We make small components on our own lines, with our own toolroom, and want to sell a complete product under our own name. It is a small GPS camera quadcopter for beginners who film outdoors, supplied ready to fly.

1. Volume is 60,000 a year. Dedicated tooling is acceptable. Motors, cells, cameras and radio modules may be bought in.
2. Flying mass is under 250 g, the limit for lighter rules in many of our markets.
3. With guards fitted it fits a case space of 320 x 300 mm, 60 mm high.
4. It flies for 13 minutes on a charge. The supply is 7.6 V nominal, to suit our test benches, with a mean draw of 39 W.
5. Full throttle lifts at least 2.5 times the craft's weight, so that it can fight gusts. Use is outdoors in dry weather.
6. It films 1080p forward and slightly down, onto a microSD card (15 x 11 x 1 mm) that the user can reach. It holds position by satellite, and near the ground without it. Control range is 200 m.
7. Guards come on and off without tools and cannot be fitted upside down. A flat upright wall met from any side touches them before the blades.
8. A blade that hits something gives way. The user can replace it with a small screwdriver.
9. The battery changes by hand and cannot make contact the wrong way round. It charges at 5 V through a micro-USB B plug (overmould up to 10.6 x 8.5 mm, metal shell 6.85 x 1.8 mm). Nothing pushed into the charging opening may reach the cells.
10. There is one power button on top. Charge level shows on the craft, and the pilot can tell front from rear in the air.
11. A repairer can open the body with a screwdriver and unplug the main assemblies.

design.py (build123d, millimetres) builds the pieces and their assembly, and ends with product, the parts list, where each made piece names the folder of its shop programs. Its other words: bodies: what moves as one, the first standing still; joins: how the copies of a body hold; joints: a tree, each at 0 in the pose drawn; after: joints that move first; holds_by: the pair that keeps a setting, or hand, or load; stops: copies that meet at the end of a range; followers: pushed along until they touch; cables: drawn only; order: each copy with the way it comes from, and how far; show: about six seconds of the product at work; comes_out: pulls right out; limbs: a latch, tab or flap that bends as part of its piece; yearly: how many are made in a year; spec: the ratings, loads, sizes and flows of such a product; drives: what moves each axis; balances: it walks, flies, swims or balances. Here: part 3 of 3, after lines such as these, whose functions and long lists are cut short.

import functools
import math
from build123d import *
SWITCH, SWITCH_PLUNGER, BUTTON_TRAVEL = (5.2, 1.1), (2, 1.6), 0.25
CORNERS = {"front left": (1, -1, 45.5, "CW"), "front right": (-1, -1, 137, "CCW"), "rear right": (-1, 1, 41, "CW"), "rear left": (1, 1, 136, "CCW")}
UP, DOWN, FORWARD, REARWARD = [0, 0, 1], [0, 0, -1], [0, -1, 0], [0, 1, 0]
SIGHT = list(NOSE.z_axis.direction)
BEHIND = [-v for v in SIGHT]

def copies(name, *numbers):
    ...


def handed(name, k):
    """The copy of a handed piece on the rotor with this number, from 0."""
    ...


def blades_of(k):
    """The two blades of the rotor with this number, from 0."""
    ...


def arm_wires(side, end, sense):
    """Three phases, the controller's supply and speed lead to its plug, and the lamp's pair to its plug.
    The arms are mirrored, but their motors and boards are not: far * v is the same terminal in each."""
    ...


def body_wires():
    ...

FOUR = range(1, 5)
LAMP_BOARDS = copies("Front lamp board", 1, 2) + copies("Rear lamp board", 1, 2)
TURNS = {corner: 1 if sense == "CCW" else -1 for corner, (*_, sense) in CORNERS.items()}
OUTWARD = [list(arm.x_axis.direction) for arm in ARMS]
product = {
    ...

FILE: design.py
    # Rails
    #   7.6 V, 5 A on average and 20.5 A for seconds at full throttle: two cells (32 A) > battery board (25 A fuse, protection, thermistor, USB charger)
    #     > blade connector (two blades of 15 A a pole) > flight board J1, all in 18 AWG, plus and minus side by side for the compass's sake.
    #     The speed controllers are live while the battery is in, and sleep until they get pulses; the power button only signals.
    #   5 V, 1 A: step-down converter on the flight board, latched on by the power button; feeds the video board and the lamps.
    #   3.3 V, 0.2 A: regulator on the flight board; feeds processor, inertial sensor, barometer, radio, GPS and compass.
    # Loads
    #   Each motor: three 26 AWG phases from the sensorless bridge of the speed controller in its arm; no brake and no encoder.
    #     Black, yellow and blue go to phases A, B and C for an anticlockwise motor, and to B, A and C for a clockwise one.
    #     A bridge carries 1 A in the hover, 2.6 A lasting with the rotor's wash through the arm's vents, and 5 A for seconds.
    #     Each controller reads its current on a 5 mOhm shunt, holds it to 5 A, and switches off a rotor that stalls.
    #   Each speed controller: 24 AWG plus and minus and a speed lead, to a keyed 6 A plug under its corner of the flight board (J6 to J9).
    #     Red goes from pin 3 to the controller's VIN, black from pin 2 to its GND, and white from pin 1 to its SPEED.
    #   Each lamp: a 30 AWG pair through the arm, to a keyed plug on that corner (J10 to J13) and a low-side switch.
    #   Motor and controller, lamp and lead, and bay connector and flight board are soldered on the bench; in the shell all is plugged.
    #   GPS and compass: six-core lead to J4. Video board: four-core lead to J3, a ribbon to each camera, coax to the antenna in the waist.
    #   Radio: coax from the U.FL socket J5 to the whip in the tail. The handset stops the motors; pulling the battery isolates them.
    "cables": [*(w for side, end, _, sense in CORNERS.values() for w in arm_wires(side, end, sense)), *body_wires()],
    "order": [
        {"put": ["Lower shell-1"]},
        *({"put": [f"Motor stator-{k}", f"Motor winding-{k}", handed("Motor bell", k - 1), f"Motor clip-{k}", *copies("Motor bearing", 2 * k - 1, 2 * k)], "from": UP,
           "travel": 15} for k in FOUR),
        {"put": copies("Motor screw, nylon patch", *range(1, 13)), "from": DOWN, "travel": 20},
        *(step for k, board in enumerate(LAMP_BOARDS, 1) for step in (
            {"group": f"leg {k}", "steps": [{"put": [f"Leg-{k}"]}, {"put": [f"Foot pad-{k}"], "from": DOWN, "travel": 8},
                                            {"put": [board], "from": UP, "travel": 12}]},
            {"put": [f"@leg {k}"], "from": DOWN, "travel": 14})),
        {"put": ["Downward camera-1", "Video board-1", "Antenna-1", *copies("Speed controller", *FOUR)], "from": UP, "travel": 25},
        {"put": copies("Video screw", 1, 2, 3), "from": UP, "travel": 25},
        {"group": "sensor cap", "steps": [{"put": ["Sensor cap-1"]}, {"put": ["Sensor foam-1"], "from": DOWN, "travel": 8}]},
        {"group": "flight board", "steps": [{"put": ["Flight board-1"]}, {"put": ["Power switch-1", "Switch plunger-1"], "from": UP, "travel": 8},
                                            {"put": ["@sensor cap"], "from": UP, "travel": 8}]},
        {"group": "bay", "steps": [{"put": ["Battery bay-1"]}, {"put": ["@flight board"], "from": UP, "travel": 15},
                                   {"put": copies("Board screw", *FOUR), "from": UP, "travel": 12}, {"put": ["Bay connector-1"], "from": DOWN, "travel": 16}]},
        {"put": ["@bay"], "from": UP, "travel": 25},
        {"put": copies("Bay screw", *FOUR), "from": UP, "travel": 12},
        {"group": "bracket", "steps": [{"put": ["Camera bracket-1"]}, {"put": ["Camera pad-1"], "from": SIGHT, "travel": 12}]},
        {"group": "nose", "steps": [{"put": ["Nose grille-1"]}, {"put": ["Lens ring-1"], "from": BEHIND, "travel": 12},
                                    {"put": ["Front camera-1"], "from": BEHIND, "travel": 12},
                                    {"put": ["@bracket"], "from": BEHIND, "travel": 12}, {"put": copies("Bracket screw", 1, 2), "from": BEHIND, "travel": 15}]},
        {"put": ["@nose"], "from": UP, "travel": 28},
        {"put": copies("Nose screw", 1, 2), "from": UP, "travel": 25},
        {"group": "cover", "steps": [{"put": ["Top cover-1"]}, {"put": ["Light guide-1", "Radio antenna-1", "Power button-1"], "from": DOWN, "travel": 22}]},
        {"group": "GPS", "steps": [{"put": ["GPS module-1"]}, {"put": ["GPS foil-1"], "from": DOWN, "travel": 5}]},
        {"group": "top", "steps": [{"put": ["@cover"]}, {"put": ["Upper shell-1"], "from": DOWN, "travel": 25},       # built on its back; the shell traps the button
                                   {"put": copies("Cover screw", 1, 2, 3), "from": DOWN, "travel": 18},
                                   {"put": ["@GPS"], "from": DOWN, "travel": 20}, {"put": copies("GPS screw", 1, 2), "from": DOWN, "travel": 18}]},
        {"put": ["@top"], "from": UP, "travel": 30},
        {"put": copies("Shell screw", *range(1, 11)), "from": DOWN, "travel": 28},
        *(step for k in FOUR for step in (
            {"group": f"rotor {k}", "steps": [{"put": [f"Upper hub-{k}"]}, {"put": blades_of(k - 1), "from": DOWN, "travel": 8},
                                              {"put": [handed("Lower hub", k - 1)], "from": DOWN, "travel": 10},
                                              {"put": copies("Hub screw", 2 * k - 1, 2 * k), "from": DOWN, "travel": 10}]},
            {"put": [f"@rotor {k}"], "from": UP, "travel": 15})),       # spun on by hand while the bell is held
        *({"put": [f"Propeller guard-{k}"], "from": way, "travel": 14} for k, way in enumerate(OUTWARD, 1)),
        {"put": ["Memory card-1"], "from": [1, 0, 0], "travel": 20},
        {"group": "battery", "steps": [{"put": ["Battery case-1"]}, {"put": ["Pack connector-1", "Battery board-1"], "from": UP, "travel": 20},
                                       *({"put": [copy], "from": UP, "travel": 20} for copy in ("Cell-1", "Cell-2", "Battery lid-1"))]},
        {"put": ["@battery"], "from": REARWARD, "travel": 95},
    ],
    "show": [
        {"move": {"button": BUTTON_TRAVEL}, "seconds": 0.3},
        {"move": {"button": 0}, "light": True, "seconds": 0.3},
        {"move": {f"{corner} rotor": 360 * turn for corner, turn in TURNS.items()}, "seconds": 1.6},
        {"move": {f"{corner} rotor": 3600 * turn for corner, turn in TURNS.items()}, "seconds": 3, "steady": True},
        {"move": {f"{corner} blade {n}": -90 * turn for corner, turn in TURNS.items() for n in (1, 2)}, "seconds": 1},
    ],
    "spec": {"size": [287, 270, None], "grams": 222, "volts": 7.6, "watts": 39, "run_hours": 0.217, "use": "outdoor"},
}
